**Kick-off: wafer transfer robot for hire cells**

A rental firm hires out inspection and sorting cells to chip plants and institutes. It needs a dual-arm wafer transfer robot that works in air and swaps a finished wafer for a fresh one in one visit. Each robot is crated, moved and set up by a new crew several times a year. It must survive power cuts at full speed and crews who mix up leads, and its worn lines must be replaceable. We expect to build 200 a year.

What it must do:
- Carry 300 mm wafers, touched only from below, with 0.5 kg on each hand.
- Serve carriers with 25 slots at 10 mm pitch. The lowest wafer lies 615 mm above the host's plate, and wafer centres lie 580 mm from the turning axis. Either hand must reach every slot, and the robot must find out which slots are filled.
- Serve stations round at least 300 degrees. Lift at 250 mm/s, turn at 250 deg/s, and repeat within 0.2 mm in reach and height.
- Keep the body inside a 250 mm square, sockets included, and the mass under 26 kg, so that two people can lift it.
- Run in an ISO class 5 clean room.
- On a stop, cut the drives without letting the arms or a wafer fall.

What the host gives: four M5 screws from below on a 192 mm square, with a 60 mm opening between them; 24 V at 10 A for drives and a separate 24 V at 3.15 A for control; RS-485 on a nine-way D-sub; vacuum at -70 kPa through a 6 mm tube.

The works cost should stay below 9,000 dollars. We are a small precision machining shop. There is no money for moulds or dies, and one fitter builds each robot.

---

**What the carrier fixes**

The slots span 24 x 10 = 240 mm. Two hands that swap wafers in one visit must lie one above the other, so the lift has to cover the slots plus the distance between the forks. I set that at 34 mm. That makes 274 mm, and a few more to enter below a wafer and raise it, so I take 300 mm. With the lift down, the pads stand at 568.8 and 602.8 mm. The lower fork then reaches 868.8 mm, above the top wafer at 855, and the upper one starts below the bottom wafer at 615.

For the arms I weigh a linear slide against folding links. A slide is simple, but its rails and belt lie open along their whole length just under the wafer. Links need only narrow ring gaps at their joints. With two equal links and belts of 56:28 and 28:56 teeth, the wrist runs on a straight line and the hand keeps its heading, all from one motor per arm.

Finding the filled slots sets the link length. Sensor heads on the fork would have to fit between wafers, so a through-beam pair sits on a cross piece behind the lower wrist, with its beam 118 mm back. The robot turns its back to the carrier. The near rim of a wafer lies at 580 - 150 = 430 mm, and I want the beam 5 mm inside it, so the wrist must travel 435 - 118 = 317 mm. Links of 150 mm would end at 300. Links of 165 mm get there at 74 degrees, and I allow 76. Fetching needs only 56 degrees, since the wafer's centre lies 305 mm ahead of the wrist. Full reach is 330 x sin 76 + 305 = 625 mm.

**Two hands on one line**

Shoulders on one axis would need nested shafts and a taller stack. I put them side by side, 74 mm apart, with both arms at the same height. The wrist ends, 64 mm wide, pass each other with 10 mm between them. Both forks must lie on the middle line, so the upper one hangs from a C-shaped bracket round the lower wafer. Its post stands 155 mm out, 5 mm from the wafer's edge, and its foot passes 3 mm under the lower hand. Raising the whole second arm would avoid the bracket, but would put turning joints above a wafer.

A fork is 3.8 mm thick over its pads. The gap between wafers is about 9.2 mm, which leaves 2.7 mm on each side. Alumina would be some five times as stiff as aluminium, but it is dear to grind and breaks when dropped, and these robots are hired out. I choose 7075 at 3.5 mm with a conductive PTFE coat. I estimate 1 mm of sag at the wafer's centre under 0.5 kg and 2.1 mm at its far edge; that has to be measured. Four shims between its root and the tongue above level each fork. Two pads of 148 mm² at 0.07 MPa hold with 21 N, against a payload of 4.9 N. Sideways the bare coat, at a friction of about 0.1, would hold only 2.1 N. A turn at rated torque and full speed, with the wafer drawn in to 192 mm from the axis, asks 0.5 x 7.4 = 3.7 N. So each pad's lip is a ring of conductive polyurethane, 0.5 mm thick, bonded into the fork with conductive epoxy. It needs a friction of 0.18.

**Drives for the price**

Direct-drive servos would turn smoothly without belts, but four of them would take too much of the works cost. I use steppers with encoders.

*Lift.* About 14 kg rises with both payloads, by my estimate: 140 N. A ball screw of 10 mm lead turns at 1500 rpm for 250 mm/s. The motor gives 0.4 N m there, or 0.4 x 2π / 0.01 = 250 N before losses. I rate the axis at 190 N, which leaves 50 N for friction and acceleration. A ball screw runs back under load, so the motor has a spring-applied brake: 1 N m holds 628 N.

*Turn.* Belts of 16:48 and 18:96 make 16:1. The rated 6 N m asks 0.38 N m of the motor at 667 rpm. With the arms drawn in I estimate 0.18 kg m², so full speed takes about 0.13 s. This axis has no brake. After a power cut it can run on with 0.5 x 0.18 x 4.36² = 1.7 J, so the end stop is a block that swings on one post and squeezes a urethane bush on another.

*Arms.* A 10:1 gearbox and a 16:40 belt make 25:1, rated at 2.5 N m. Folded, that is 2.5 / 0.33 = 7.6 N at the wrist, enough for roughly 3 m/s² on a little over 2 kg. The drivers limit the current to what the 6 mm belts carry. At full reach one arm weighs on its shoulder with about 10 N m. The bearing centres are 21 mm apart, so each sees about 480 N, a fraction of what a 25 mm angular-contact bearing stands.

**A short body with a long lift**

Between base and top plate there are 392 mm. The carriage's cheeks are 62 mm high. With 300 mm of stroke and 5 mm to the bumpers at each end, they fill the 372 mm between the bumper faces. Two rails on milled uprights guide them. The right upright is dowelled; the left one floats until the carriage has set it parallel. Both arm motors hang inside the 110 mm column, which saves height above the body. The carriage carries the column on one crossed-roller ring, and the lines pass through its bore.

A cable chain serves the lift. In the column each line hangs as a loose coil, so 340 degrees of turn needs no slip ring. At elbows and wrists the 2 mm tube and the sensor lead leave the hollow shaft into a flat spiral, where they bend and do not twist. Unions and plugs in the first link let a worn line be changed without stripping the column.

The driver boards sit in the right upright, which takes their heat. Crews will mix up leads, and marks don't stop a wrong plug. So the four motor plugs have 10, 12, 14 and 16 poles, and the motion board's small plugs differ in poles or in pitch. Its supply plug has six poles where the drivers' have two. The widest motor plug takes 27.6 mm and a driver's supply plug 6.6 mm, so both fit on a 40 mm board. The price is four kinds of driver board. A stop opens two relays in series and drops the brake, while control and vacuum stay on. A fan in the base blows down through the host's opening, so air leaks inward at the joints.

**Making and building it**

At 200 a year without dies, the structure is milled or turned from 6061 and the links are pocketed from solid 7075. Shafts are 303 with ground journals. Covers and lids are laser-cut 5052. Combs and clamps with small eyes are sintered PA12, which needs no mould. The rule for milled parts is that related seats that open the same way come from one set-up, such as both shoulder bores in the hub.

The fitter stands the uprights on the base, slides the finished carriage down the rails, and closes the frame with the top plate. The head, with arms and motors, hangs 200 mm above the column while its lines are plugged, then goes down. Hands and forks follow. In service, the covers lift 23 mm over the levelling screws and draw off, and the lids over the belt idlers come off with the arm in place.

**Check against the brief**

- Payload of 0.5 kg a hand, touched only from below: to be tested. Suction holds four times its weight, but its centre lies 8 mm ahead of the pads' middle. The lips' grip in a fast turn, their particles and their clean release have to be tested.
- Carrier at 580 mm, all slots, either hand: reach and lift met, with 625 and 300 mm. Clearance between wafers to be tested, since the far edge of a 0.5 kg load sags by an estimated 2.1 mm.
- Finding filled slots: met at 580 mm, with 3 mm of beam travel left.
- Stations: met, with 340 degrees for handling. A carrier within 10 degrees of straight ahead cannot be mapped, because the robot can't turn its back to it. Carriers therefore have 320 degrees, in two halves.
- Speeds: sized for 250 mm/s and 250 deg/s; to be tested.
- Repeatability of 0.2 mm: to be tested. Gearbox backlash of 3 arcmin gives 0.06 mm at the carrier and 0.12 mm with the arm folded, before belt stretch.
- Body: met, 214 mm wide and 221 mm deep over the sockets.
- Mass: met on estimate, 23 kg.
- ISO class 5: to be tested. The joints have running gaps and no seals but the bearings' own, so this rests on the fan.
- Stop: missed if the lift's belt breaks. Otherwise arms and wafer are held by design; to be tested. The lift brake sits on the motor, ahead of the belt, so a broken belt would let the carriage down. It must move to the ball screw, where 1 N m holds just as much, and be a flat one: the present 34 mm are more than the slots can spare of stroke (300 - 274 = 26 mm) or of height (615 - 602.8 = 12 mm). Room for the flat one has still to be found.
- Power cuts at full speed: to be tested. The turning stop is sized for the arms drawn in; with an arm out the energy is higher, so the turn must then be slower. The arms run on against bare steel pins; that blow has still to be worked out, and so has the wafer's hold when the column meets its stop. The vacuum valves must be a kind that keeps the suction on without current, which the model doesn't specify yet.
- Mixed-up leads: missed in part. On the boards, only plugs that may change places are alike: the drivers' supply and ribbon plugs, which carry the same to all four, and the two relay plugs, since a stop opens both relays. But under the head the plugs of the two arm motors are alike, so one arm's cables fit the other's motor. Each needs a key of its own; which keys the drives' maker can fit has to be worked out.
- Worn lines: met. The lines of the arms and the column part at plugs, unions and barbs. The turning motor's two cables part at a plug on the motor, and its home switch's lead at a socket in the switch; if they parted only at the driver, motor or switch would have to be changed with them.
- Host's screws, opening, sockets and vacuum tube: met, with M5 threads on a 192 mm square, a 57 mm fan hole, a nine-way D-sub, two 5 A poles each way for the drives and a 6 mm union; the current drawn is to be tested. The stop button's two contacts are not on the host's list and must be asked for.
- Crating, moving and setting up: not shown. Eye bolts lift the robot and four screws level it, but only the lift has a brake. The turn and both arms need transport locks, which aren't in the model yet.
- Works cost: not costed. Bought parts, machining and the fitter's hours must be added up against 9,000 dollars before release. Steppers with belts, aluminium forks and parts without tooling serve it.

I have yet to draw the moved brake, the arm motors' keyed plugs and the transport locks into the model below, and to specify the vacuum valves' kind there. I won't release it without all four.

design.py (build123d, millimetres) builds the pieces and their assembly, and ends with product, the parts list, where each made piece names the folder of its shop programs. Its other words: bodies: what moves as one, the first standing still; joins: how the copies of a body hold; joints: a tree, each at 0 in the pose drawn; stops: copies that meet at the end of a range; couples: gears, screws, belts and cables; cables: drawn only; order: each copy with the way it comes from, and how far; show: about six seconds of the product at work; stands: false if it is held, hung or bolted down; mounted: what a wall, door or bench holds; yearly: how many are made in a year; spec: the ratings, loads, sizes and flows of such a product; drives: what moves each axis; tools: tool points with their payload. Part 1 of 5:

FILE: design.py
"""Dual-arm wafer transfer robot: lift Z, turn T, and two belt-coupled arms R1 and R2 with vacuum forks."""

import math
from functools import cache

from build123d import *


UP, DOWN = (0, 0, 1), (0, 0, -1)
CUT = Mode.SUBTRACT


def polar(r, angle, centre=(0, 0)):
    return (centre[0] + r * math.cos(math.radians(angle)), centre[1] + r * math.sin(math.radians(angle)))


def circle_of(count, diameter, first=0, centre=(0, 0)):
    return [polar(diameter / 2, first + 360 * k / count, centre) for k in range(count)]


def four(x, y):
    return [(x, y), (-x, y), (-x, -y), (x, -y)]


def turn_by(points, angle, shift=(0, 0)):
    return [polar(math.hypot(x, y), math.degrees(math.atan2(y, x)) + angle, shift) for x, y in points]


# ---- Shop standards. Thread: pitch, tap drill, clearance hole, counterbore, cap head, key
THREAD = {2.5: (0.45, 2.05, 2.9, 5.2, 4.5, 2), 3: (0.5, 2.5, 3.4, 6.2, 5.5, 2.5), 4: (0.7, 3.3, 4.5, 7.8, 7, 3),
          5: (0.8, 4.2, 5.5, 9.5, 8.5, 4), 6: (1, 5, 6.6, 11, 10, 5), 8: (1.25, 6.8, 9, 14, 13, 6), 10: (1.25, 8.8, 11, 17.5, 16, 8)}
FINE = (10,)                  # the others have their coarse pitch
DRILL_POINT = 0.3             # height of a 118 deg point, in diameters
PIN_PRESS, PIN_SLIP = -0.02, 0.02   # reamed holes for ISO 2338 m6 dowels
CLINCH_HOLE = 4.2              # for M3 self-clinching nuts
GLUE_LINE = 0.1               # under a bonded sheet
SPIGOT_PLAY, COLUMN_PLAY = 0.04, 0.12      # come off the spigot
JOURNAL_PRESS = 0.005         # ground k5 journals
NIP = 0.4                     # a retainer stands so far off its housing, and a pulley off its shaft's end, so that their screws clamp the bearings' rings
EDGE, LEAD_IN = 0.4, 0.5      # broken edges; chamfer at the mouth of a seat
BELT_PITCH, PITCH_LINE, BELT_T = 3, 0.38, 1.2
GROOVE_D, GROOVE_SUNK, TOOTH_R = 1.75, 0.28, 0.3   # a 3GT pulley's groove, its centre under the tip circle, and the radius at its mouth
B608, B698, IDLER = (8, 22, 7), (8, 19, 6), (8, 19, 10)         # bore, outside, width
B7000, B71805, B71903 = (10, 26, 8), (25, 37, 7), (17, 30, 7)   # angular contact, in matched pairs whose preload is ground into the rings

# ---- Axes, and the pose
LINK, SHOULDER = 165, 37
LIFT, OVERRUN = 300, 5              # from the end of the stroke to the bumpers; these can give 3.5 more before anything hard meets
TURN_RANGE, POSE_TURN = 340, -20
REACH_BACK, REACH_OUT = -76, 76     # shoulder angle from the folded arm: 320 mm ahead of the hub, and as far back
WAFER, CARRIER, MAP_DEPTH = 300, 580, 5      # a carrier's wafers lie so far from the T axis, and the mapping beam passes so far inside their rim; other stations may take the full reach
RETRACTED = -20                     # both arms' home
POSE_REACH = (5.5, -38.5)           # R1 (left, lower hand), R2 (right, upper hand)
SIDES = (-1, 1)

# ---- Body
BASE, BASE_T, BASE_R = 214, 16, 5
BODY, CORNER, HEIGHT = 210, 34, 420
TOP_T, TOP_LIP, TOP_EDGE = 12, 6, 1.5      # the top plate lies inside the covers, and stands so far above them
TOP_Z = HEIGHT - TOP_T
COVER_T, COVER_R, COVER_GAP = 1.2, 1.5, 0.2
COVER_SEAM, COVER_LAP = -6, 7       # the rear cover laps over the front one at the sides
COVER_LIFT = 23                     # a cover is lifted over the levelling screws, then drawn off
COVER_Z, COVER_H = BASE_T + COVER_GAP, HEIGHT - TOP_LIP - BASE_T - 2 * COVER_GAP
INSIDE = BODY / 2 - COVER_T
COVER_BLOCK = (24, 9, 12)
COVER_BLOCK_AT = (0, COVER_BLOCK[1] / 2 - INSIDE)
COVER_BLOCK_SCREWS = [(-8, 0), (8, 0)]
COVER_SCREW_Z = (BASE_T + COVER_BLOCK[2] / 2, (BASE_T + TOP_Z) / 2, TOP_Z - COVER_BLOCK[2] / 2)
LEVELLERS, LEVELLER_D, LEVELLER_L, LEVELLER_HEAD = four(96, 96), 10, 30, (13, 8)
LEVELLER_RELIEF, LEVELLER_KEY, LEVELLER_SOCKET = (8.2, 2.5), (6, 4.5), (6.1, 5.5)
HOLD_DOWN = (5, 10)                 # the host's M5 screws go from below into the feet of the levelling screws, so that they bend nothing; its plate has an opening under the fan
POST_X = 92
POST_SCREW_Y, POST_DOWEL_Y = (-46, -22, 22, 46), (-34, 34)
POST_SCREWS = [(s * POST_X, y) for s in SIDES for y in POST_SCREW_Y]
POST_DOWELS = [(POST_X, y) for y in POST_DOWEL_Y]      # the right upright is the datum
POST_PLAY = (0.6, 0)                # the left one floats on its screws until the carriage has set its rail parallel
EYE_X, EYE_TURN = 90, (46, 60)
EYES = [(s * EYE_X, 0) for s in SIDES]
EYE_RING, EYE_WIRE, EYE_COLLAR, EYE_RISE, EYE_SHANK = 32.6, 6.3, 16, 17, 15   # JIS B 1168 M8
RING_D, RING_BORE, RING_H, RING_SUNK = 136, 111, 0.5, 4
RING_SCREWS = circle_of(3, 124, 30)
TOP_BORE = 113
FAN, FAN_T, FAN_HOLE = 60, 10, 57
FAN_SCREWS = four(25, 25)
BUMPERS, BUMPER_D, BUMPER_H, BUMPER_SUNK = four(64, 21), 10, 15, 5
PULLEY_ROOM, ENCODER_ROOM, NUT_ROOM, CHAIN_ROOM = (53, 24, 4), (48, 5), (32, 2), (34, 48, 3)      # pockets in the plates for what rides on the carriage
EARTH_AT, LUG_T, LUG_L = (33, 72), 0.8, 14      # the anodising is masked here, and at every screwed face from here to the covers and forks

# ---- Uprights and rails, in side view: x toward the rear, y up, z outward
UPRIGHT_IN, UPRIGHT_W, UPRIGHT_L = 83, 104, TOP_Z - BASE_T
UPRIGHT_T = INSIDE - COVER_T - UPRIGHT_IN
UPRIGHT_WEB, BAY_FRONT, BAY_R = 5.5, -44, 6.5
BAYS = ((19, 191.5), (201, 372))
BOSS_D, BOSS_H = 5.5, 3             # the headers' tails stand 1.8 out of a board
RAIL_W, RAIL_H, RAIL_L, RAIL_PITCH, RAIL_SUNK, RAIL_BORE = 15, 10, 390, 40, 1, 4.5   # LWL15
RAIL_SCREWS = [(0, RAIL_PITCH * (k - 4.5)) for k in range(10)]
BLOCK_W, BLOCK_L, BLOCK_H, BLOCK_GAP = 32, 32, 16, 4                                 # LWLC15
BLOCK_SCREWS, BLOCK_THREAD = [(-12.5, 0), (12.5, 0)], 4
SWITCH_BASE, SWITCH_BODY, SWITCH_BEAM, SWITCH_SLOT = (12, 20, 2.8), (12, 6, 16.2), 9.5, 6
SWITCH_SCREWS, SWITCH_LEAD = [(9, -7), (9, 7)], (10, -3, SWITCH_BEAM)
Z_SWITCHES = [(33, y) for y in (31.7, 59, 354.3)]      # bottom, home, top
TRAY_SCREWS = [(34, 112), (34, 176)]

# ---- Boards, in side view
BOARD_T, BOARD_W, BOARD_X = 1.6, 68, -6
DRIVER_H, MOTION_H = 40, 160
DRIVER_Y, MOTION_Y = [43.5 + 41 * k for k in range(4)], 287.5      # Z, T, R2, R1 from below
DRIVER_SCREWS = [(x, y) for x in (-30, 18) for y in (-16.5, 16.5)]
MOTION_SCREWS = [(x, y) for x in (-30, 18) for y in (-76, 0, 76)]
BOARD_SCREWS = [(BOARD_X + x, at + y) for at, holes in [*((y, DRIVER_SCREWS) for y in DRIVER_Y), (MOTION_Y, MOTION_SCREWS)] for x, y in holes]
BUS_X, BUS_NOTCH, MOTION_BUS_Y = -20, (14, 7), -70
PLUG_X, PEG_X = BOARD_W / 2 - 10, BOARD_W / 2 - 4.7
MOTOR_PLUG_Y, DRIVER_POWER_Y, MOTION_POWER_Y = -6, 12, -67.5
CHIP_X, THERMAL_PAD = 8, 14         # the stepper driver's heat goes through a pad into the upright
SIGNAL_Y = [*(-53.5 + 12.5 * k for k in range(10)), 72]   # serial, fan, brake, vacuum 1, vacuum 2, mapping, Z bottom, Z home, Z top, relay 1, relay 2
JST = {"PH": (2, 2), "ZH": (1.5, 1)}      # pitch, and amperes a pole
JST_POLES = {"Serial plug": ("PH", 3), "Fan plug": ("ZH", 2), "Brake plug": ("PH", 2), "Lower vacuum plug": ("PH", 4), "Upper vacuum plug": ("ZH", 5), "Mapping plug": ("ZH", 4),
             "Z bottom plug": ("ZH", 3), "Z home plug": ("ZH", 6), "Z top plug": ("ZH", 7), "Relay plug": ("PH", 5)}      # no two kinds are alike, so that leads can't change places
SIGNAL_PLUGS, SIGNAL_SET = [*JST_POLES, "Relay plug"], ", ".join(JST_POLES).replace("Relay", "2 Relay")
JST_PLUG = {name: (14, (poles + 1) * JST[series][0], 5.5) for name, (series, poles) in JST_POLES.items()}
MOTOR_PLUG, POWER_PLUG, BUS_PLUG = (20, 21.6, 7.4), (20, 6.6, 7.4), (12.6, 5, 7)
MOTOR_POLES = {"Z": 10, "T": 12, "R2": 16, "R1": 14}      # the motor plugs differ in width alone
MOTOR_PLUGS = {axis: (MOTOR_PLUG[0], 1.5 * poles + 3.6, MOTOR_PLUG[2]) for axis, poles in MOTOR_POLES.items()}
CONTROL_PLUG = (20, 12.6, 7.4)      # the control supply and the stop contacts; with six poles it enters no driver's power header

# ---- Rear panel and valve tray
PANEL_X, PANEL_W, PANEL_H, PANEL_FOOT, SHEET_T = 49, 40, 110, 18, 1.5
PANEL_SCREWS = [(PANEL_X - 12, INSIDE - 12), (PANEL_X + 12, INSIDE - 12)]
POWER_Z, SERIAL_Z, VACUUM_Z, PANEL_SCREW_Z = 56, 82, 102, 120
POWER_HOLE, VACUUM_HOLE, SERIAL_HOLE, SERIAL_SCREWS = 18.2, 12.2, (19.5, 11), 25    # M18, M12, D-sub 9
WINDOW_W, WINDOW_TOP = 34, 113
DIAGONAL = 45                       # tray, relays and cable chain stand in this corner: x along the diagonal, y across it
TRAY_OUT, TRAY_Z, TRAY_LEG, TRAY_SHELF, TRAY_SPAN, TRAY_STEP = 95.5, (118, 208), 24, 111, (-14, 22), 6
VALVE, VALVE_Y, VALVE_Z = (10.5, 26, 72), 7, 126
VALVE_PORTS, PORT_TUBES, PORT_H = (8, 16.5), (3, 4), 4      # to the fork, from the inlet
VALVE_SCREWS, VALVE_SCREW_SUNK = [(VALVE_Y - 8, VALVE_Z + 12), (VALVE_Y + 8, VALVE_Z + 58)], 5      # the cable chain passes 3 from the inner unit
TERMINAL, TERMINAL_Y, TERMINAL_Z, TERMINAL_POLE, TERMINAL_PITCH = (14, 15, 18), 12, 124, 9.5, 5      # the drives' 0 V, on the back of the tray
RELAY, RELAY_X, RELAY_EAR = (13, 24, 44), (85.5, 99), 2
RELAY_SCREWS = [(0, -16), (0, 16)]
CHAIN_IN, CHAIN_OUT, CHAIN_Y, CHAIN_R, CHAIN_END = (7, 35), (10, 40), 3, 25, (6, 2)      # the end brackets' height and foot
LOOP_IN = 65
LOOP_OUT = LOOP_IN + 2 * CHAIN_R
AXIS_CABLE, SENSOR_LEAD, AIR_TUBE = 3.2, 2, 3      # continuous-flex, and rated for 360 deg of twist a metre; a moving motor has one screened cable for its phases and one for its encoder
LANES = {"mapping": (-13.3, SENSOR_LEAD), "R1 motor": (-10.1, AXIS_CABLE), "R1 encoder": (-6.3, AXIS_CABLE), "R2 motor": (-2.5, AXIS_CABLE), "R2 encoder": (1.3, AXIS_CABLE),
         "tube 1": (5, AIR_TUBE), "tube 2": (8.6, AIR_TUBE), "T motor": (12.3, AXIS_CABLE), "T encoder": (16.1, AXIS_CABLE), "T home": (19.3, SENSOR_LEAD)}
COMB_X, COMB_Y, COMB_T = (-14.5, 4), [CHAIN_Y + s * CHAIN_OUT[1] / 2 for s in SIDES], 6
COMB_SCREWS = [(-11, CHAIN_Y + s * 11) for s in SIDES]

# ---- Z drive
MOTOR57, MOTOR57_CUT, MOTOR57_PILOT, MOTOR_SHAFT, SHAFT_FLAT = 56.4, 5, 38.1, 8, 0.5   # NEMA 23
MOTOR57_SCREWS = four(23.57, 23.57)
MOTOR_OUT, Z_MOTOR_ANGLE, T_MOTOR_ANGLE = 85, 130, 310
Z_MOTOR, T_MOTOR = polar(MOTOR_OUT, Z_MOTOR_ANGLE), polar(MOTOR_OUT, T_MOTOR_ANGLE)
Z_MOTOR_L, BRAKE_L, T_MOTOR_L, ENCODER_L, MOTOR_FLANGE = 76, 34, 47, 15, 5
OUTLET, T_PLUG_W = (10, -32.5, 30), 18.6               # a 57 mm motor's cable leaves here, downward
STAND_H, STAND_T, STAND_SLOT = 32, 8, 30
STAND_SCREWS = [(21, 0), (0, 21), (-21, 8)]
SCREW_AT, SCREW_D, SCREW_LEAD, SCREW_Z = (5, 81.5), 15, 10, (1, 44, TOP_Z + NUT_ROOM[1], TOP_Z + NUT_ROOM[1] + 6.5)
SCREW_BEARING_Z, LOCK_NUT_H, LOCK_NUT_HOLE = 6.5, 4, 23      # KM0
CAP_D, CAP_H, CAP_SCREWS = 42, 9, circle_of(4, 34, 45)
Z_TEETH, Z_BELT_Z, WIDE_BELT, NARROW_BELT = 24, 27.5, 9, 6
SPACER_D, SPACER_H = 14.5, 3.5
NUT_D, NUT_H, NUT_FLANGE, NUT_HOLE = 28, 43, (48, 34, 10), 26      # the hole in the deck passes over the pulley's hub
NUT_SCREWS = [polar(19, a) for a in (30, 150, 210, 330)]

# ---- Carriage and T drive
CHEEK_Z, CHEEK_W, CHEEK_H, CHEEK_T, CHEEK_SLOT, CHEEK_WALL = 31, 50, 62, 8, 1, 4.5
CHEEK_IN = UPRIGHT_IN + RAIL_SUNK - BLOCK_H - CHEEK_T
CHEEK_OUT = CHEEK_IN + CHEEK_T + CHEEK_WALL
BLOCK_Y, BLOCK_SCREW_SUNK = (9.8, 52.2), 5.5
DECK_Z, DECK_T, DECK_WEB, DECK_R, DECK_CORNER = 36, 22, 10, 52, 6.5
DECK_TOP, DECK_EAR, EAR_IN, DECK_PAD, DECK_FLOOR = DECK_Z + DECK_T, CHEEK_IN + CHEEK_SLOT, 44, 57.5, 6
CHEEK_SCREWS = [(x, DECK_Z + DECK_T / 2 + y) for x, y in four(20.5, 5.5)]
Z_VANE_T, Z_VANE_X, Z_VANE_Y = 0.8, (16.5, 32.5, 38), (37, 48, 70)
ROLLER_RING, ROLLER_SPLIT, ROLLER_SUNK = (35, 95, 15), 62, 2
ROLLER_INNER_SCREWS, ROLLER_OUTER_SCREWS = circle_of(8, 45), circle_of(8, 83, 22.5)
TABLE_Z = DECK_TOP - ROLLER_SUNK + ROLLER_RING[2]
TABLE_TEETH, TABLE_BAND, TABLE_FLOOR, TABLE_RIM, TABLE_H, TABLE_BORE = 96, (9, 20), 21, 29, 53, 30
STOP_ANGLE, STOP_PIN_R, STOP_PIN_D, STOP_SLEEVE = 218, 40, 5, (8, 6.3)
STOP_PIN = polar(STOP_PIN_R, STOP_ANGLE - 180)
STOP_BLOCK, STOP_FINGER, STOP_NECK = (49, 16, 19.5), (37, 5, 6), 45.5
STOP_POSTS, STOP_POST_D, STOP_POST_L, STOP_EYES = [(63, 0), (81, 0)], 8, 28, (27, 14)      # the block swings on the outer post, against a bush on the inner one
STOP_BUSH, STOP_BUSH_SQUEEZE, STOP_LIP, STOP_PIVOT_PLAY = (22, 16), 0.2, (18, 2), 0.1
T_VANE_T, T_VANE_R, T_VANE_SECTOR, T_SWITCH_R, T_SWITCH_ANGLE = 1.5, 47.5, 53, 49, 90
T_VANE_SCREWS = circle_of(3, 66, STOP_ANGLE)
SWITCH_BLOCK_H = TABLE_Z + TABLE_BAND[0] - T_VANE_T / 2 - SWITCH_BEAM - DECK_TOP
COUNTER_OUT, COUNTER_ANGLE, COUNTER_SLIDE = 74.5, 250.5, 2
COUNTER_AT, COUNTER_FLANGE, COUNTER_BARREL, COUNTER_SPREAD = polar(COUNTER_OUT, COUNTER_ANGLE), (44, 6), (27, 20), 6
COUNTER_SCREWS = four(*polar(17.5, 72))      # x away from the T axis
COUNTER_Z = (22.5, 97.5)
MOTOR_TEETH, COUNTER_TEETH, PINION_TEETH = 16, 48, 18
T_BELT_Z = (24, TABLE_Z + TABLE_BAND[0] + 1)
PULLEY_HUB, HUB_WALL, CLAMP_OUT, CLAMP_SEAT, CLAMP_SLIT = 6, 6, 2.5, 2.6, 1      # the bought pulleys' clamp hubs
MAST_D, MAST_H, MAST_X, MAST_COMBS, MAST_FOOT = 27.6, 54, (-6, -2.5, 3), (5, 48), (8, 91, 4)      # in the T bearing's bore
MAST_SCREWS, MAST_SHIFT = [(MAST_X[1] - MAST_FOOT[0] / 2, s * 41) for s in SIDES], 2.3
MAST_LANES = {name: (y + MAST_SHIFT, d) for name, (y, d) in LANES.items() if not name.startswith("T ")}

# ---- Column, hub and R drives
TUBE_D, TUBE_BORE, TUBE_Z, TUBE_SPIGOT = 110, 98, TABLE_Z + TABLE_H, 4
TUBE_STOCK_BORE, TUBE_L, TUBE_SCREWS = 96, HEIGHT - TUBE_Z, circle_of(6, 104)
HUB_D, HUB_Z, HUB_H = 138, 429, 45
HUB_TOP = HUB_Z + HUB_H
HUB_SKIRT, HUB_SEAT, HUB_ROOM, HUB_LUG, HUB_CEILING = 133, 8, 65, (22, 36, 56), 29
HUB_SCREWS, HUB_SCREW_SUNK, HUB_DOWEL = four(11, 60), 4.4, (0, 61)
FLOOR_BORE, FLOOR_NECK, FLOOR_H, FLOOR_SCREW_SUNK = 94, 9.5, HUB_Z + HUB_SEAT - HEIGHT, 3.2
R_MOTOR_Y, R_PLATE_Z, R_PLATE = 22.5, 439.5, (42, 53.5, 5)
R_PLATE_SCREWS = [(-12, 27), (12, 27)]
MOTOR42, MOTOR42_CUT, R_MOTOR_L, R_ENCODER_L = 42.3, 5, 48, 18             # NEMA 17
GEARBOX_D, GEARBOX_L, GEARBOX_PILOT, GEARBOX_RATIO, GEARBOX_SHAFT = 42, 40, 22, 10, 17.5
GEARBOX_SCREWS = circle_of(4, 32, 45)
R_PLUG, R_CABLE_X, R_CLAMP_Z, R_CLAMP_T, R_CLAMP_SCREWS = (22, 8, 8), 5, (-26, -20), 3, [(-15.5, 15.5), (15.5, 15.5)]      # under an encoder
HEAD_PLUG_Z, HEAD_PLUG_Y, HEAD_TAB = -44, 4.5, (3, 18, -62)      # under each shoulder, the head's tube and lead can be parted
DRIVE_TEETH, DRIVE_PULLEY_H, DRIVE_BAND, DRIVE_PILOT, DRIVE_BELT_Z = 40, 11, 7, 3, 449.5
R_VANE_T, R_VANE_R, R_SWITCH_R, R_SWITCH_ANGLE = 1, 26.5, 21.5, 255
R_VANE_ARC = (R_SWITCH_ANGLE - REACH_OUT - 4, R_SWITCH_ANGLE - RETRACTED)
SHOULDER_LOW, SHOULDER_SPACER = 460, 14                                    # lower bearing's underside
SHOULDER_SCREWS, SHOULDER_SCREW_SUNK, SHOULDER_PULLEY_DOWEL = circle_of(4, 46, 45), 5.5, (23, 0)
SHOULDER_END_SCREWS, SHOULDER_END_DOWEL, SHOULDER_BORE = circle_of(3, 18, R_SWITCH_ANGLE), polar(9, R_SWITCH_ANGLE + 60), 11
SHOULDER_FLANGE, SHOULDER_FLANGE_SCREWS, STOP_GROOVE = 50, circle_of(4, 38, 45), (21.8, 4.4, 1.8)
SHOULDER_DOWEL, SHOULDER_DOWEL_D, SHOULDER_DOWEL_L = (-STOP_GROOVE[0], 0), 4, 12
SHOULDER_COLLAR, SHOULDER_PULLEY_H, SHOULDER_NECK = 56, 19, 28.5

# ---- Links; heights inside a link count down from its top
ARM_TOP, FOREARM_TOP, LINK_H, ARM_R, WRIST_R = 509, 545, 31, 35, 32
LID_T, ELBOW_LID_T, LID_GAP, ARM_LID_SPLITS, FOREARM_LID_SPLIT = 2, 4, 0.5, (44, 112), 40
ROOM_R, LINK_DECK, ROOT_BOSS, TIP_BOSS, ROOM_CORNER = 28.6, 4, (29, 12), 14, 4.5
FLANGE_SEAT, FLANGE_T, CHANNEL_W, CHANNEL_Z = 10.5, 5, 10, -7.3
BIG_TEETH, SMALL_TEETH, BAND_H, BAND_Z = 56, 28, 10, -26
IDLER_Y, IDLER_THROW, IDLER_RIB, IDLER_COLLAR = 16.3, 1.5, 12, (11.2, 10, 2)
IDLERS_AT = [(LINK / 2, s * IDLER_Y) for s in SIDES]      # each half of the belt has 77 teeth
IDLER_SCREWS = [(x + IDLER_THROW, y) for x, y in IDLERS_AT]
ARM_TUBE, ARM_LEAD = 2, 1.6      # from the first link to the hand
ARBOR, ARBOR_BORE, ARBOR_BEND, ARBOR_SLOT = (22.8, 4.5), 17.5, (5.5, 6.5), (3, 45)      # under each elbow and wrist pulley; the lines curve out through its slot into a flat spiral
ARBOR_SLOT_AT = polar(ARBOR_BEND[1], ARBOR_SLOT[1] - 90, ARBOR_BEND)
SPIRAL_R, SPIRAL_Z = 26, {"tube": -29.8, "mapping": -27.9}
GUARD_OUT, GUARD_FLANGE, GUARD_D, GUARD_SCREWS = 33, (7, 16, 3), 5.8, [(0, -5.3), (0, 5.3)]
GUARD_X, GUARD_SKEW = LINK - GUARD_OUT, math.degrees(math.asin(SPIRAL_R / GUARD_OUT))
UNION, UNION_X, LEAD_PLUG, LEAD_PLUG_AT = (6, 16), 50, (5, 20), (60, 5.5)      # in the first link, the lines can be parted
CLIP = -CHANNEL_Z - LINK_DECK                # from a coupling's axis to the face that it sticks on
BESIDE = {"tube": -1.1, "mapping": 1.6}      # side by side in the links
JOINT_SEAT, JOINT_LIP, JOINT_NECK, JOINT_BORE, JOINT_PILOT = 12, 26, 19.5, 6.5, 3
JOINT_PROUD = 2 * B71903[2] - JOINT_SEAT     # the upper bearing stands out, and centres the collar
COLLAR_D, COLLAR_SCREWS, COLLAR_SCREW_SUNK, COLLAR_DOWEL, WRIST_COLLAR_H, ELBOW_COLLAR_H = 50, circle_of(4, 40, 45), 6.2, (20, 0), 4.5, 10
JOINT_END_SCREWS, JOINT_END_DOWEL, PULLEY_WEB = circle_of(3, 12, 60), (6, 0), 4
ELBOW_FLANGE, ELBOW_FLANGE_SCREWS, ELBOW_DOWEL, ELBOW_SCREW_SUNK = 36, circle_of(4, 28, 45), (-14, 0), 4.5
ELBOW_CAP_D, ELBOW_CAP_SCREWS = 68, circle_of(3, 59, 180)
SHOULDER_LID_SCREWS, ARM_LID_SCREWS = ([(x, s * 31.3) for x in row for s in SIDES] for row in ((18, 36), (52, 103)))
ELBOW_LID_SCREWS = [(121, -31.3), (121, 31.3), (LINK + 31.3, 0)]
ROOT_LID_SCREWS = [(-31.3, 0), (18, -31.1), (18, 31.1)]
FOREARM_LID_SCREWS, LID_BOSS_R = [(x, s * 28.8) for x in (48, 143) for s in SIDES], 3.6
WRIST_FLANGE, WRIST_FLANGE_T, WRIST_SCREWS, WRIST_DOWEL = 40, 4.5, [(0, -15), (0, 15)], (-15, 0)

# ---- Hands; x across from the forks' middle line, y back from the wrist
FOOT_Z, FOOT_T, BRACKET_W, POST_SPAN, BAR_Z, BAR_BEND = 550, 12, 50, (155, 174), 599, 35
WRIST_TOP = FOOT_Z + WRIST_FLANGE_T
POST_AT, POST_H, POST_BORE, BRACKET_R = (sum(POST_SPAN) / 2, 0), BAR_Z - FOOT_Z - FOOT_T, 7, 2
BRACKET_SCREWS = [(POST_AT[0], s * 16) for s in SIDES]
FOOT_DOWELS, BAR_DOWELS = ([(POST_AT[0] + s * off, s * 8.5) for s in SIDES] for off in (0, 4))      # the post fits one way up
BRACKET_SCREW_SUNK, WRIST_SCREW_SUNK, HAND_SCREW_SUNK = 4.4, 4, 5.6
FOOT_GROOVE, FOOT_STRIP, FOOT_STRIP_SCREWS = (6.4, 9), (22, 2), [(x, s * 7.2) for x in (80, 135) for s in SIDES]
HAND_Z, HAND_T, HAND_STEP, BOSS_Z, BOSS_BORE, BOSS_SPIGOT = 565, 21, 10, 546.5, 17, 1
TONGUE_W, TONGUE_T, TONGUE_L = 52, 11, 133
CROSS_W, CROSS_Y, CROSS_R = 144, (63, 90), (10, 18)
MAP_X, MAP_Y, MAP_HEAD, MAP_SLOT, MAP_SCREW_Y, MAP_LEAD_Y = 63, 73, (8, 48, 8), 14, (3.5, 12.5), 81
MAP_TAPER, MAP_LENS = (28, 2.5), 3
MAP_GROOVE, MAP_PLUG_Y = MAP_SLOT - 2.5, 60
LEAD_COVER, LEAD_COVER_SCREWS = ((12, 22), (55, 70), 88), [(s * x, y) for x, y in ((7.5, 32), (45, 74.2)) for s in SIDES]
STRIP_W, AIRWAY_W, AIRWAY_TOP, BAR_STRIP_T, HAND_STRIP_T = 10, 3.4, 8, 1, 2.5
BAR_DUCT, BAR_DUCT_Z, BAR_DUCT_L, PLUG_THREAD = 2.6, 6.8, 26, 5.5
BLADE_W, BLADE_T, BLADE_L, ROOT_L, ROOT_STEP = 44, 3.5, 180, 30, (17, 1)
SHIM, STRIP_SUNK = (3.1, 6, 0.2), 0.2      # a fork bears only on four shims, which are chosen to level it; the strip lies below their seat
BLADE_SEAT = BLADE_T + SHIM[2]
STRIP_Z = BLADE_SEAT + STRIP_SUNK
FORK_W, FORK_FLARE, FORK_GAP, FORK_THROAT = 100, (50, 142), 76, 131
PORT_Y, BLADE_SCREWS = 15, [(x, 15 + y) for x, y in four(14, 8)]
PRONG_X = (FORK_W + FORK_GAP) / 4
PAD, PAD_Y, PAD_H, PAD_LIP, PAD_LIP_T, PAD_PORT = (26, 6), -164, 0.3, 1.2, 0.5, 1.5
REST_AT, REST_D = (0, -40), 8
SKIN_W, SKIN_T, SKIN_SEAT, BLADE_AIRWAY = 10, 0.5, 0.65, 1.3      # the skin's seat is bare metal, so that the epoxy holds
O_RING, O_RING_SEAT = (3, 2), (7.6, 1.2)
BLADE_WAYS = [[(0, PORT_Y), (0, -100), (s * PRONG_X, -150), (s * PRONG_X, PAD_Y)] for s in SIDES]
PORT_AT = (0, PORT_Y - TONGUE_L)
HAND_WAY = [(-SHOULDER, 0), (0, -SHOULDER), PORT_AT]
BAR_WAY = [(POST_SPAN[0] - 7, 0), (15, 0), (0, -15), PORT_AT]
MAP_WAY = [(-SHOULDER, 0), (-20, 12), (0, 26), (0, MAP_LEAD_Y)]
FOOT_WAY = [(SHOULDER + 33, 0), (POST_AT[0] - 4, 0)]


# ================================================================ Features

def level(z):
    return Plane.XY.offset(z)


def seat(point, way):
    """Where a drill or a screw enters, and the way it goes in."""
    return Location(Plane(point, z_dir=-Vector(way)))


def seats(points, z, way=DOWN):
    return [seat((x, y, z), way) for x, y in points]


def bore(places, *steps):
    """A stepped hole: (diameter, depth) from the mouth inward."""
    outline = [(0, 0, 0), *((d / 2, 0, -depth) for d, depth in steps)]
    if steps[-1][0]:
        outline.append((0, 0, -steps[-1][1]))
    cutter = Solid.revolve(Face(Wire.make_polygon(outline)), 360, Axis.Z)
    with Locations(*places):
        add(cutter, mode=CUT)


def drilled(places, d, depth):
    bore(places, (d, 0), (d, depth))


def cleared(places, size, depth):
    drilled(places, THREAD[size][2], depth)


def tapped(places, size, engaged):
    """A blind thread for a screw that goes so far in."""
    pitch, core = THREAD[size][:2]
    thread, hole = engaged + 1.6 * pitch, engaged + 3.6 * pitch
    bore(places, (size, 0), (size, thread), (core, thread), (core, hole), (0, hole + DRILL_POINT * core))


def reamed(places, d, depth):
    """A blind dowel hole."""
    core = round(2 * d) / 2 - 0.2
    bore(places, (d, 0), (d, depth), (core, depth), (core, depth + 0.8), (0, depth + 0.8 + DRILL_POINT * core))


def counterbored(places, size, sunk, depth, play=0):
    hole, head = (d + play for d in THREAD[size][2:4])
    bore(places, (head, 0), (head, sunk), (hole, sunk), (hole, depth))


def countersunk(places, size, depth):
    hole, head = THREAD[size][2], 2.24 * size      # ISO 10642
    bore(places, (head, 0), (hole, (head - hole) / 2), (hole, depth))


def housing(places, d, depth, *beyond):
    """A bearing seat or pilot recess with its lead-in; beyond: the diameter and depth of the hole under its shoulder."""
    bore(places, (d + 2 * LEAD_IN, 0), (d, LEAD_IN), (d, depth), *([(beyond[0], depth), beyond] if beyond else []))


def turned(*profile, edge=EDGE):
    """Revolves a section of (diameter, height) about z, with its outer corners chamfered."""
    points = [Vector(d / 2, z) for d, z in profile]
    around = list(zip(points[-1:] + points[:-1], points, points[1:] + points[:1]))
    sense = sum(b.cross(c).Z for _, b, c in around)
    outline = []
    for a, b, c in around:
        outer = edge and b.X > 0 and (b - a).cross(c - b).Z * sense > 0 and min((a - b).length, (c - b).length) > 2.6 * edge
        outline += [b + (a - b).normalized() * edge, b + (c - b).normalized() * edge] if outer else [b]
    with BuildSketch(Plane.XZ) as section:
        Polygon(*outline, align=None)
    revolve(section.sketch, Axis.Z)


def span(x0, x1, y0, y1, radius=0, mode=Mode.ADD):
    with Locations(((x0 + x1) / 2, (y0 + y1) / 2)):
        size = abs(x1 - x0), abs(y1 - y0)
        RectangleRounded(*size, radius, mode=mode) if radius else Rectangle(*size, mode=mode)


def block(x0, x1, y0, y1, z0, z1, mode=Mode.ADD):
    with Locations(((x0 + x1) / 2, (y0 + y1) / 2, (z0 + z1) / 2)):
        Box(abs(x1 - x0), abs(y1 - y0), abs(z1 - z0), mode=mode)


def hexagon(across, z0, z1, mode=Mode.ADD):
    with BuildSketch(level(z0)) as section:
        RegularPolygon(across / 2, 6, major_radius=False)
    extrude(section.sketch, z1 - z0, mode=mode)


def rod(d, z0, z1, mode=Mode.ADD):
    with Locations((0, 0, (z0 + z1) / 2)):
        Cylinder(d / 2, abs(z1 - z0), mode=mode)


def discs(points, d, mode=Mode.ADD):
    with Locations(*points):
        Circle(d / 2, mode=mode)


def track(points, width, mode=Mode.ADD):
    """A slot with round ends along a line of points."""
    for a, b in zip(points, points[1:]):
        SlotCenterPoint(((a[0] + b[0]) / 2, (a[1] + b[1]) / 2), b, width, mode=mode)


def wrap(*wheels):
    """The face inside a line drawn taut round circles (x, y, r), anticlockwise; a negative r presses on it from outside."""
    heads = [math.degrees(math.atan2(b[1] - a[1], b[0] - a[0]) - math.acos((a[2] - b[2]) / math.dist(a[:2], b[:2]))) for a, b in zip(wheels, wheels[1:] + wheels[:1])]
    edges = []
    for k, (x, y, r) in enumerate(wheels):
        after = wheels[(k + 1) % len(wheels)]
        sweep = (heads[k] - heads[k - 1]) % 360 - (360 if r < 0 else 0)
        arc = [polar(r, heads[k - 1] + sweep * f, (x, y)) for f in (0, 0.5, 1)]
        edges += [Edge.make_three_point_arc(*arc), Edge.make_line(arc[2], polar(after[2], heads[k], after[:2]))]
    return Face(Wire(edges))


def corners(sketch, sense=0):
    """The sharp corners of a sketch that is being built: all, the outer (1) or the inner ones (-1)."""
    found = []
    for face in sketch.faces():
        for vertex in face.vertices():
            at = Vector(vertex)
            ways = [e % 0 if (e @ 0 - at).length < 1e-4 else -(e % 1) for e in face.edges() if min((e @ t - at).length for t in (0, 1)) < 1e-4]
            if len(ways) == 2 and ways[0].dot(ways[1]) > -0.999:
                outer = face.is_inside(at + (ways[0] + ways[1]).normalized() * 0.05)
                if sense in (0, 1 if outer else -1):
                    found.append(vertex)
    return found


def rounded(*points):
    """A polygon whose corners (x, y, radius) are rounded."""
    with BuildSketch() as outline:
        Polygon(*(p[:2] for p in points), align=None)
        for x, y, radius in points:
            if radius:
                fillet(outline.vertices().sort_by_distance((x, y))[0], radius)
    return outline.sketch


def octagon(width, cut, depth=None):
    x, y, far = width / 2, (depth or width) / 2, (depth or width) - cut
    return [(x, x - far), (x, far - x), (far - y, y), (y - far, y), (-x, far - x), (-x, x - far), (y - far, -y), (far - y, -y)]


def folded(points, thickness, radius, plane=Plane.XY):
    """The section of a bent sheet whose middle runs through the points."""
    with BuildSketch(plane) as section:
        with BuildLine():
            FilletPolyline(*points, radius=radius + thickness / 2)
        trace(line_width=thickness)
    return section.sketch


def tip_d(teeth):
    return teeth * BELT_PITCH / math.pi - 2 * PITCH_LINE


def grooves(teeth, z0, z1):
    tip, half = tip_d(teeth) / 2, GROOVE_D / 2 + 1.5 * TOOTH_R
    with BuildSketch() as groove:
        span(tip - GROOVE_D, tip + 1, -half, half)
        Circle(tip + 0.01, mode=CUT)
        discs([(tip - GROOVE_SUNK, 0)], GROOVE_D)
        fillet([v for v in groove.vertices() if abs(v.Y) < GROOVE_D / 2], TOOTH_R)
    with BuildSketch(level(z0)) as section:
        with PolarLocations(0, teeth):
            add(groove.sketch)
    extrude(section.sketch, z1 - z0, mode=CUT)


def rim(part, z):
    """The outer edges of the flat face at that height."""
    return max(part.faces().filter_by(Plane.XY).filter_by_position(Axis.Z, z - 0.01, z + 0.01), key=lambda f: f.area).outer_wire().edges()


def reach_turn(k, reach):
    """The heading of arm k's first link on the hub."""
    return 90 - SIDES[k] * (90 + reach)


SHOULDERS = [(s * SHOULDER, 0) for s in SIDES]
STOP_TURNS = [reach_turn(k, (REACH_BACK + REACH_OUT) / 2) for k in (0, 1)]
DRIVE_TURNS = (180, 0)      # the two R drives lie half a turn apart
R_SWITCH_AT = polar(R_SWITCH_R, R_SWITCH_ANGLE, (SHOULDER, 0))
RELAY_BOLTS = [p for x in RELAY_X for p in turn_by(RELAY_SCREWS, DIAGONAL, polar(x, DIAGONAL))]
STAND_BOLTS = turn_by(STAND_SCREWS, Z_MOTOR_ANGLE, Z_MOTOR)
STAND_BELT_WAY = turn_by([(SCREW_AT[0] - Z_MOTOR[0], SCREW_AT[1] - Z_MOTOR[1])], -Z_MOTOR_ANGLE)[0]


# ================================================================ Body

def make_base_plate():
    with BuildPart() as plate:
        with BuildSketch():
            RectangleRounded(BASE, BASE, BASE_R)
        extrude(amount=BASE_T)
        chamfer(rim(plate, 0) + rim(plate, BASE_T), LEAD_IN)
        with BuildSketch(level(BASE_T)):      # under the T belt and its pulleys
            add(wrap((*COUNTER_AT, PULLEY_ROOM[0] / 2), (*T_MOTOR, PULLEY_ROOM[1] / 2)))
        extrude(amount=-PULLEY_ROOM[2], mode=CUT)
        drilled(seats(LEVELLERS, BASE_T), LEVELLER_D, BASE_T)
        drilled(seats([(0, 0)], BASE_T), FAN_HOLE, BASE_T)
        housing(seats([SCREW_AT], BASE_T), B7000[1], BASE_T - SCREW_BEARING_Z, LOCK_NUT_HOLE, BASE_T)
        drilled(seats(BUMPERS, BASE_T), BUMPER_D, BUMPER_SUNK)
        drilled(seats(POST_DOWELS, BASE_T), 4 + PIN_SLIP, BASE_T)
        tapped(seats([*FAN_SCREWS, *PANEL_SCREWS, EARTH_AT], BASE_T), 4, 7.2)
        tapped(seats(turn_by(COVER_BLOCK_SCREWS, 0, COVER_BLOCK_AT) + RELAY_BOLTS, BASE_T), 3, 8)
        for s, play in zip(SIDES, POST_PLAY):
            counterbored(seats([(s * POST_X, y) for y in POST_SCREW_Y], 0, UP), 5, 5.5, BASE_T, play)
        counterbored(seats(STAND_BOLTS, 0, UP), 4, 4.4, BASE_T, play=1)      # the stand slides to tighten the belt
        counterbored(seats(turn_by(CAP_SCREWS, 0, SCREW_AT), 0, UP), 3, 3.2, BASE_T)
    return plate.part


def make_levelling_screw():
    """Its foot stands on the host's plate, and is tapped for the screw that holds the robot down."""
    (head, height), (neck, relief), (pilot, depth) = LEVELLER_HEAD, LEVELLER_RELIEF, LEVELLER_SOCKET
    top, lead = LEVELLER_L + height, 2 * EDGE
    with BuildPart() as screw:
        turned((0, 0), (LEVELLER_D - 2 * lead, 0), (LEVELLER_D, lead), (LEVELLER_D, LEVELLER_L - relief), (neck, LEVELLER_L - relief), (neck, LEVELLER_L),
               (head - 2 * EDGE, LEVELLER_L), (head, LEVELLER_L + EDGE), (head, top - lead), (head - 2 * lead, top), (0, top), edge=0)
        tapped(seats([(0, 0)], 0, UP), *HOLD_DOWN)
        bore(seats([(0, 0)], top), (pilot, 0), (pilot, depth), (0, depth + DRILL_POINT * pilot))
        hexagon(LEVELLER_KEY[0], top - LEVELLER_KEY[1], top, CUT)
    return screw.part


def make_top_plate():
    wide, far = INSIDE - COVER_GAP / 2, BODY - CORNER - 2.2
    narrow = wide - COVER_T
    right = [(far - wide, -wide), (narrow, narrow - far), (narrow, COVER_LAP + 0.5), (wide, COVER_LAP + 13), (wide, far - wide), (far - wide, wide)]
    with BuildPart() as plate:
        with BuildSketch():      # the front cover's sides lie inside the rear one's
            Polygon(*right, *((-x, y) for x, y in reversed(right)), align=None)
        extrude(amount=TOP_T)
        chamfer(rim(plate, TOP_T), TOP_EDGE)
        with BuildSketch(Plane.XY.rotated((0, 0, DIAGONAL))):      # over the cable chain's loop
            with Locations((LOOP_IN + CHAIN_R, CHAIN_Y)):
                RectangleRounded(*CHAIN_ROOM[:2], 8.5)
        extrude(amount=CHAIN_ROOM[2], mode=CUT)
        drilled(seats([T_MOTOR], 0, UP), *ENCODER_ROOM)
        drilled(seats([SCREW_AT], 0, UP), *NUT_ROOM)
        housing(seats([(0, 0)], TOP_T), RING_D, RING_SUNK, TOP_BORE, TOP_T)
        drilled(seats(EYES, TOP_T), 8, TOP_T)
        for s, play in zip(SIDES, POST_PLAY):
            drilled(seats([(s * POST_X, y) for y in POST_SCREW_Y], TOP_T), THREAD[5][2] + play, TOP_T)
        reamed(seats(POST_DOWELS, 0, UP), 4 + PIN_SLIP, 6.5)
        housing(seats([SCREW_AT], NUT_ROOM[1], UP), B608[1], B608[2] + 0.5)
        drilled(seats(BUMPERS, 0, UP), BUMPER_D, BUMPER_SUNK)
        drilled(seats(RING_SCREWS, 0, UP), 3, TOP_T)
        tapped(seats(turn_by(COVER_BLOCK_SCREWS, 0, COVER_BLOCK_AT), 0, UP), 3, 8)
    return plate.part


def make_hub_ring():
    with BuildPart() as ring:
        turned((RING_BORE, 0), (RING_D - 0.2, 0), (RING_D - 0.2, RING_SUNK + RING_H), (RING_BORE, RING_SUNK + RING_H))
        countersunk(seats(RING_SCREWS, RING_SUNK + RING_H), 3, RING_SUNK + RING_H)
    return ring.part


def make_upright():
    """Carries a rail on its inner face, and has two bays for the boards in its outer one."""
    with BuildPart() as upright:
        block(-UPRIGHT_W / 2, UPRIGHT_W / 2, 0, UPRIGHT_L, 0, UPRIGHT_T)
        block(-RAIL_W / 2 - 0.05, RAIL_W / 2 + 0.05, 0, UPRIGHT_L, 0, RAIL_SUNK, CUT)
        with BuildSketch(level(UPRIGHT_WEB)):
            for low, high in BAYS:
                span(BAY_FRONT, UPRIGHT_W, low, high, BAY_R)
        extrude(amount=UPRIGHT_T, mode=CUT)
        with BuildSketch(level(UPRIGHT_WEB)):
            discs(BOARD_SCREWS, BOSS_D)
            for lower, upper in zip(DRIVER_Y, DRIVER_Y[1:]):      # neighbouring boards share a boss
                for x, y in DRIVER_SCREWS[1::2]:
                    track([(BOARD_X + x, lower + y), (BOARD_X + x, upper - y)], BOSS_D)
        extrude(amount=BOSS_H)
        block(BOARD_X + BUS_X - BUS_NOTCH[0] / 2, BOARD_X + BUS_X + BUS_NOTCH[0] / 2, BAYS[0][1], BAYS[1][0], UPRIGHT_T - BUS_NOTCH[1], UPRIGHT_T, CUT)
        rail = turn_by(RAIL_SCREWS, 0, (0, UPRIGHT_L / 2))
        drilled(seats(rail[1:-1], RAIL_SUNK, UP), 3, UPRIGHT_WEB - RAIL_SUNK)
        tapped(seats([rail[0], rail[-1]], RAIL_SUNK, UP), 3, 4.5)
        drilled(seats([p for at in Z_SWITCHES for p in turn_by(SWITCH_SCREWS, 0, at)], 0, UP), 2.5, UPRIGHT_WEB)
        drilled(seats(TRAY_SCREWS, 0, UP), 3, UPRIGHT_WEB)
        drilled(seats(BOARD_SCREWS, UPRIGHT_WEB + BOSS_H), 2.5, UPRIGHT_WEB + BOSS_H)
        tapped(seats([(0, z - BASE_T) for z in COVER_SCREW_Z], UPRIGHT_T), 3, 5.6)
        for y, way in ((0, (0, 1, 0)), (UPRIGHT_L, (0, -1, 0))):
            tapped([seat((x, y, POST_X - UPRIGHT_IN), way) for x in POST_SCREW_Y], 5, 9.5)
            reamed([seat((x, y, POST_X - UPRIGHT_IN), way) for x in POST_DOWEL_Y], 4 + PIN_PRESS, 6)
        tip = EYE_SHANK - TOP_T + 0.5      # room for the eye bolt's end
        bore([seat((0, UPRIGHT_L, EYE_X - UPRIGHT_IN), (0, -1, 0))], (8.5, 0), (8.5, tip), (0, tip + DRILL_POINT * 8.5))
    return upright.part


def cover_line(side, end, facing):
    """The middle of a cover's sheet in plan, from its left edge to its right one; facing: -1 the front, 1 the rear."""
    x, y, far = side - COVER_T / 2, BODY / 2 - COVER_T / 2, BODY - CORNER - COVER_T / math.sqrt(2)
    return [(-x, end), (-x, facing * (far - x)), (y - far, facing * y), (far - y, facing * y), (x, facing * (far - x)), (x, end)]


FRONT_LINE, REAR_LINE = cover_line(INSIDE, COVER_LAP, -1), cover_line(BODY / 2, COVER_SEAM, 1)


def side_screws(z0=0):
    return [seat((s * BODY / 2, 0, z - z0), (-s, 0, 0)) for s in SIDES for z in COVER_SCREW_Z]

def make_front_cover():
    with BuildPart() as cover:
        extrude(folded(FRONT_LINE, COVER_T, COVER_R), COVER_H, UP)
        cleared(side_screws(COVER_Z), 3, 3 * COVER_T)
        cleared([seat((0, -BODY / 2, z - COVER_Z), (0, 1, 0)) for z in COVER_SCREW_Z[::2]], 3, COVER_T)
    return cover.part


def make_rear_cover():
    with BuildPart() as cover:
        extrude(folded(REAR_LINE, COVER_T, COVER_R), COVER_H, UP)
        cleared(side_screws(COVER_Z), 3, COVER_T)
        cleared([seat((PANEL_X, BODY / 2, PANEL_SCREW_Z - COVER_Z), (0, -1, 0))], 3, COVER_T)
        with BuildSketch(Plane.XZ.offset(-BODY / 2)):      # for the sockets, and open below so that the cover lifts past them
            span(PANEL_X - WINDOW_W / 2, PANEL_X + WINDOW_W / 2, -COVER_Z, WINDOW_TOP - COVER_Z, 3)
        extrude(amount=COVER_T, mode=CUT)
    return cover.part


def make_cover_block():
    length, depth, height = COVER_BLOCK
    with BuildPart() as piece:
        block(-length / 2, length / 2, -depth / 2, depth / 2, 0, height)
        cleared(seats(COVER_BLOCK_SCREWS, height), 3, height)
        drilled([seat((0, -depth / 2, height / 2), (0, 1, 0))], 3, depth)
    return piece.part


PANEL_LINE = [(-SHEET_T / 2, PANEL_H), (-SHEET_T / 2, SHEET_T / 2), (-PANEL_FOOT, SHEET_T / 2)]


def make_socket_panel():
    """An angle on the base; its origin is the middle of the outer face's lower edge."""
    with BuildPart() as panel:
        extrude(folded(PANEL_LINE, SHEET_T, SHEET_T, Plane.YZ), PANEL_W / 2, both=True)
        with BuildSketch(Plane.XZ):
            discs([(0, POWER_Z - BASE_T)], POWER_HOLE)
            discs([(0, VACUUM_Z - BASE_T)], VACUUM_HOLE)
            with Locations((0, SERIAL_Z - BASE_T)):
                RectangleRounded(*SERIAL_HOLE, 2)
            discs([(s * SERIAL_SCREWS / 2, SERIAL_Z - BASE_T) for s in SIDES], 3.1)
            discs([(0, PANEL_SCREW_Z - BASE_T)], CLINCH_HOLE)
        extrude(amount=SHEET_T, mode=CUT)
        cleared(seats(turn_by(PANEL_SCREWS, 0, (-PANEL_X, -INSIDE)), SHEET_T), 4, SHEET_T)
    return panel.part


TRAY_LEG_X = UPRIGHT_IN - SHEET_T / 2
TRAY_LINE = [*turn_by([(TRAY_LEG_X, TRAY_LEG), (TRAY_LEG_X, (TRAY_OUT - SHEET_T / 2) * math.sqrt(2) - TRAY_LEG_X)], -DIAGONAL), (TRAY_OUT - SHEET_T / 2, TRAY_SPAN[1])]
TRAY_H = TRAY_Z[1] - TRAY_Z[0]
SHELF_LINE = [(TRAY_OUT - SHEET_T / 2, TRAY_H - TRAY_STEP), (TRAY_OUT - SHEET_T / 2, TRAY_H - SHEET_T / 2), (TRAY_SHELF, TRAY_H - SHEET_T / 2)]


def make_valve_tray():
    """Hangs on the right upright; carries the two vacuum units, and on its shelf the fixed end of the cable chain."""
    with BuildPart() as tray:
        extrude(folded(TRAY_LINE, SHEET_T, SHEET_T), TRAY_H - TRAY_STEP, UP)
        extrude(folded(SHELF_LINE, SHEET_T, SHEET_T, Plane.XZ.offset(-TRAY_SPAN[0])), TRAY_SPAN[1] - TRAY_SPAN[0], (0, 1, 0))
        cleared([Rot(0, 0, -DIAGONAL) * seat((UPRIGHT_IN, x, y + BASE_T - TRAY_Z[0]), (-1, 0, 0)) for x, y in TRAY_SCREWS], 3, SHEET_T)
        drilled([seat((TRAY_OUT, y, z - TRAY_Z[0]), (-1, 0, 0)) for y, z in VALVE_SCREWS], CLINCH_HOLE, SHEET_T)
        drilled(seats(turn_by(COMB_SCREWS, 0, (LOOP_OUT, 0)), TRAY_H), CLINCH_HOLE, SHEET_T)
    return tray.part


def eyes(lanes, mouth):
    """Each cable is pushed through a narrow mouth into an eye that grips its sheath."""
    for y, d in lanes:
        discs([(0, y)], 0.9 * d, CUT)
        span(0, mouth, y - 0.35 * d, y + 0.35 * d, mode=CUT)


def make_cable_comb():
    with BuildPart() as comb:
        with BuildSketch():
            span(*COMB_X, *COMB_Y, 1.5)
            eyes(LANES.values(), COMB_X[1])
        extrude(amount=COMB_T)
        drilled(seats(COMB_SCREWS, COMB_T), 3.6, COMB_T)
    return comb.part


def board(height, screws, pegs):
    with BuildPart() as piece:
        with BuildSketch():
            Rectangle(BOARD_W, height)
            discs(screws, 2.7, CUT)
            discs([(PEG_X, y) for y in pegs], 3, CUT)      # Micro-Fit 3.0 headers' pegs
        extrude(amount=BOARD_T)
    return piece.part


def driver_board(axis):
    """The four differ in the holes for their motor plug."""
    spread = 1.5 * MOTOR_POLES[axis] - 7.3
    return board(DRIVER_H, DRIVER_SCREWS, [DRIVER_POWER_Y, *(MOTOR_PLUG_Y + s * spread / 2 for s in SIDES)])


def make_z_driver_board():
    return driver_board("Z")


def make_t_driver_board():
    return driver_board("T")


def make_r2_driver_board():
    return driver_board("R2")


def make_r1_driver_board():
    return driver_board("R1")


def make_motion_board():
    return board(MOTION_H, MOTION_SCREWS, [MOTION_POWER_Y])


# ================================================================ Z drive

def make_motor_stand():
    with BuildPart() as stand:
        with BuildSketch():
            Polygon(*octagon(MOTOR57, 3), align=None)
        extrude(amount=STAND_H)
        with BuildSketch():      # room for the pulley, open toward the ball screw
            track([(0, 0), STAND_BELT_WAY], STAND_SLOT)
        extrude(amount=STAND_H - STAND_T, mode=CUT)
        housing(seats([(0, 0)], STAND_H), MOTOR57_PILOT + 1.2, 2, STAND_SLOT - 2, STAND_T)      # the motor shifts in its holes to take up the belt
        tapped(seats(MOTOR57_SCREWS[:2] + MOTOR57_SCREWS[3:], STAND_H), 4, 7)
        drilled(seats(MOTOR57_SCREWS[2:3], STAND_H), 4, STAND_T)
        tapped(seats(STAND_SCREWS, 0, UP), 4, 8.4)
    return stand.part


def make_bearing_cap():
    grip = SCREW_BEARING_Z + 2 * B7000[2] - BASE_T
    with BuildPart() as cap:
        turned((B7000[1], NIP), (CAP_D, NIP), (CAP_D, CAP_H), (LOCK_NUT_HOLE, CAP_H), (LOCK_NUT_HOLE, grip), (B7000[1], grip))
        drilled(seats(CAP_SCREWS, CAP_H), 3, CAP_H)
    return cap.part


def sleeve(inside, outside, height):
    with BuildPart() as piece:
        turned((inside, 0), (outside, 0), (outside, height), (inside, height), edge=0.3)
    return piece.part


def make_screw_spacer():
    return sleeve(B7000[0] + 0.1, SPACER_D, SPACER_H)


# ================================================================ Carriage and T drive

def make_cheek():
    """Both rail blocks are pushed against the front wall of its channel while they are screwed tight, which lines them up square to the deck."""
    thick = CHEEK_T + CHEEK_WALL
    with BuildPart() as cheek:
        block(-CHEEK_W / 2, CHEEK_W / 2, 0, CHEEK_H, 0, thick)
        block(-CHEEK_W / 2, CHEEK_W / 2, DECK_Z - CHEEK_Z - 0.02, DECK_TOP - CHEEK_Z + 0.02, 0, CHEEK_SLOT, CUT)
        block(-BLOCK_W / 2 - 0.03, BLOCK_W / 2 + 0.03, 0, CHEEK_H, CHEEK_T, thick, CUT)
        counterbored(seats([p for y in BLOCK_Y for p in turn_by(BLOCK_SCREWS, 0, (0, y))], 0, UP), 3, BLOCK_SCREW_SUNK, CHEEK_T)
        cleared(seats(turn_by(CHEEK_SCREWS, 0, (0, -CHEEK_Z)), thick), 4, thick)
    return cheek.part
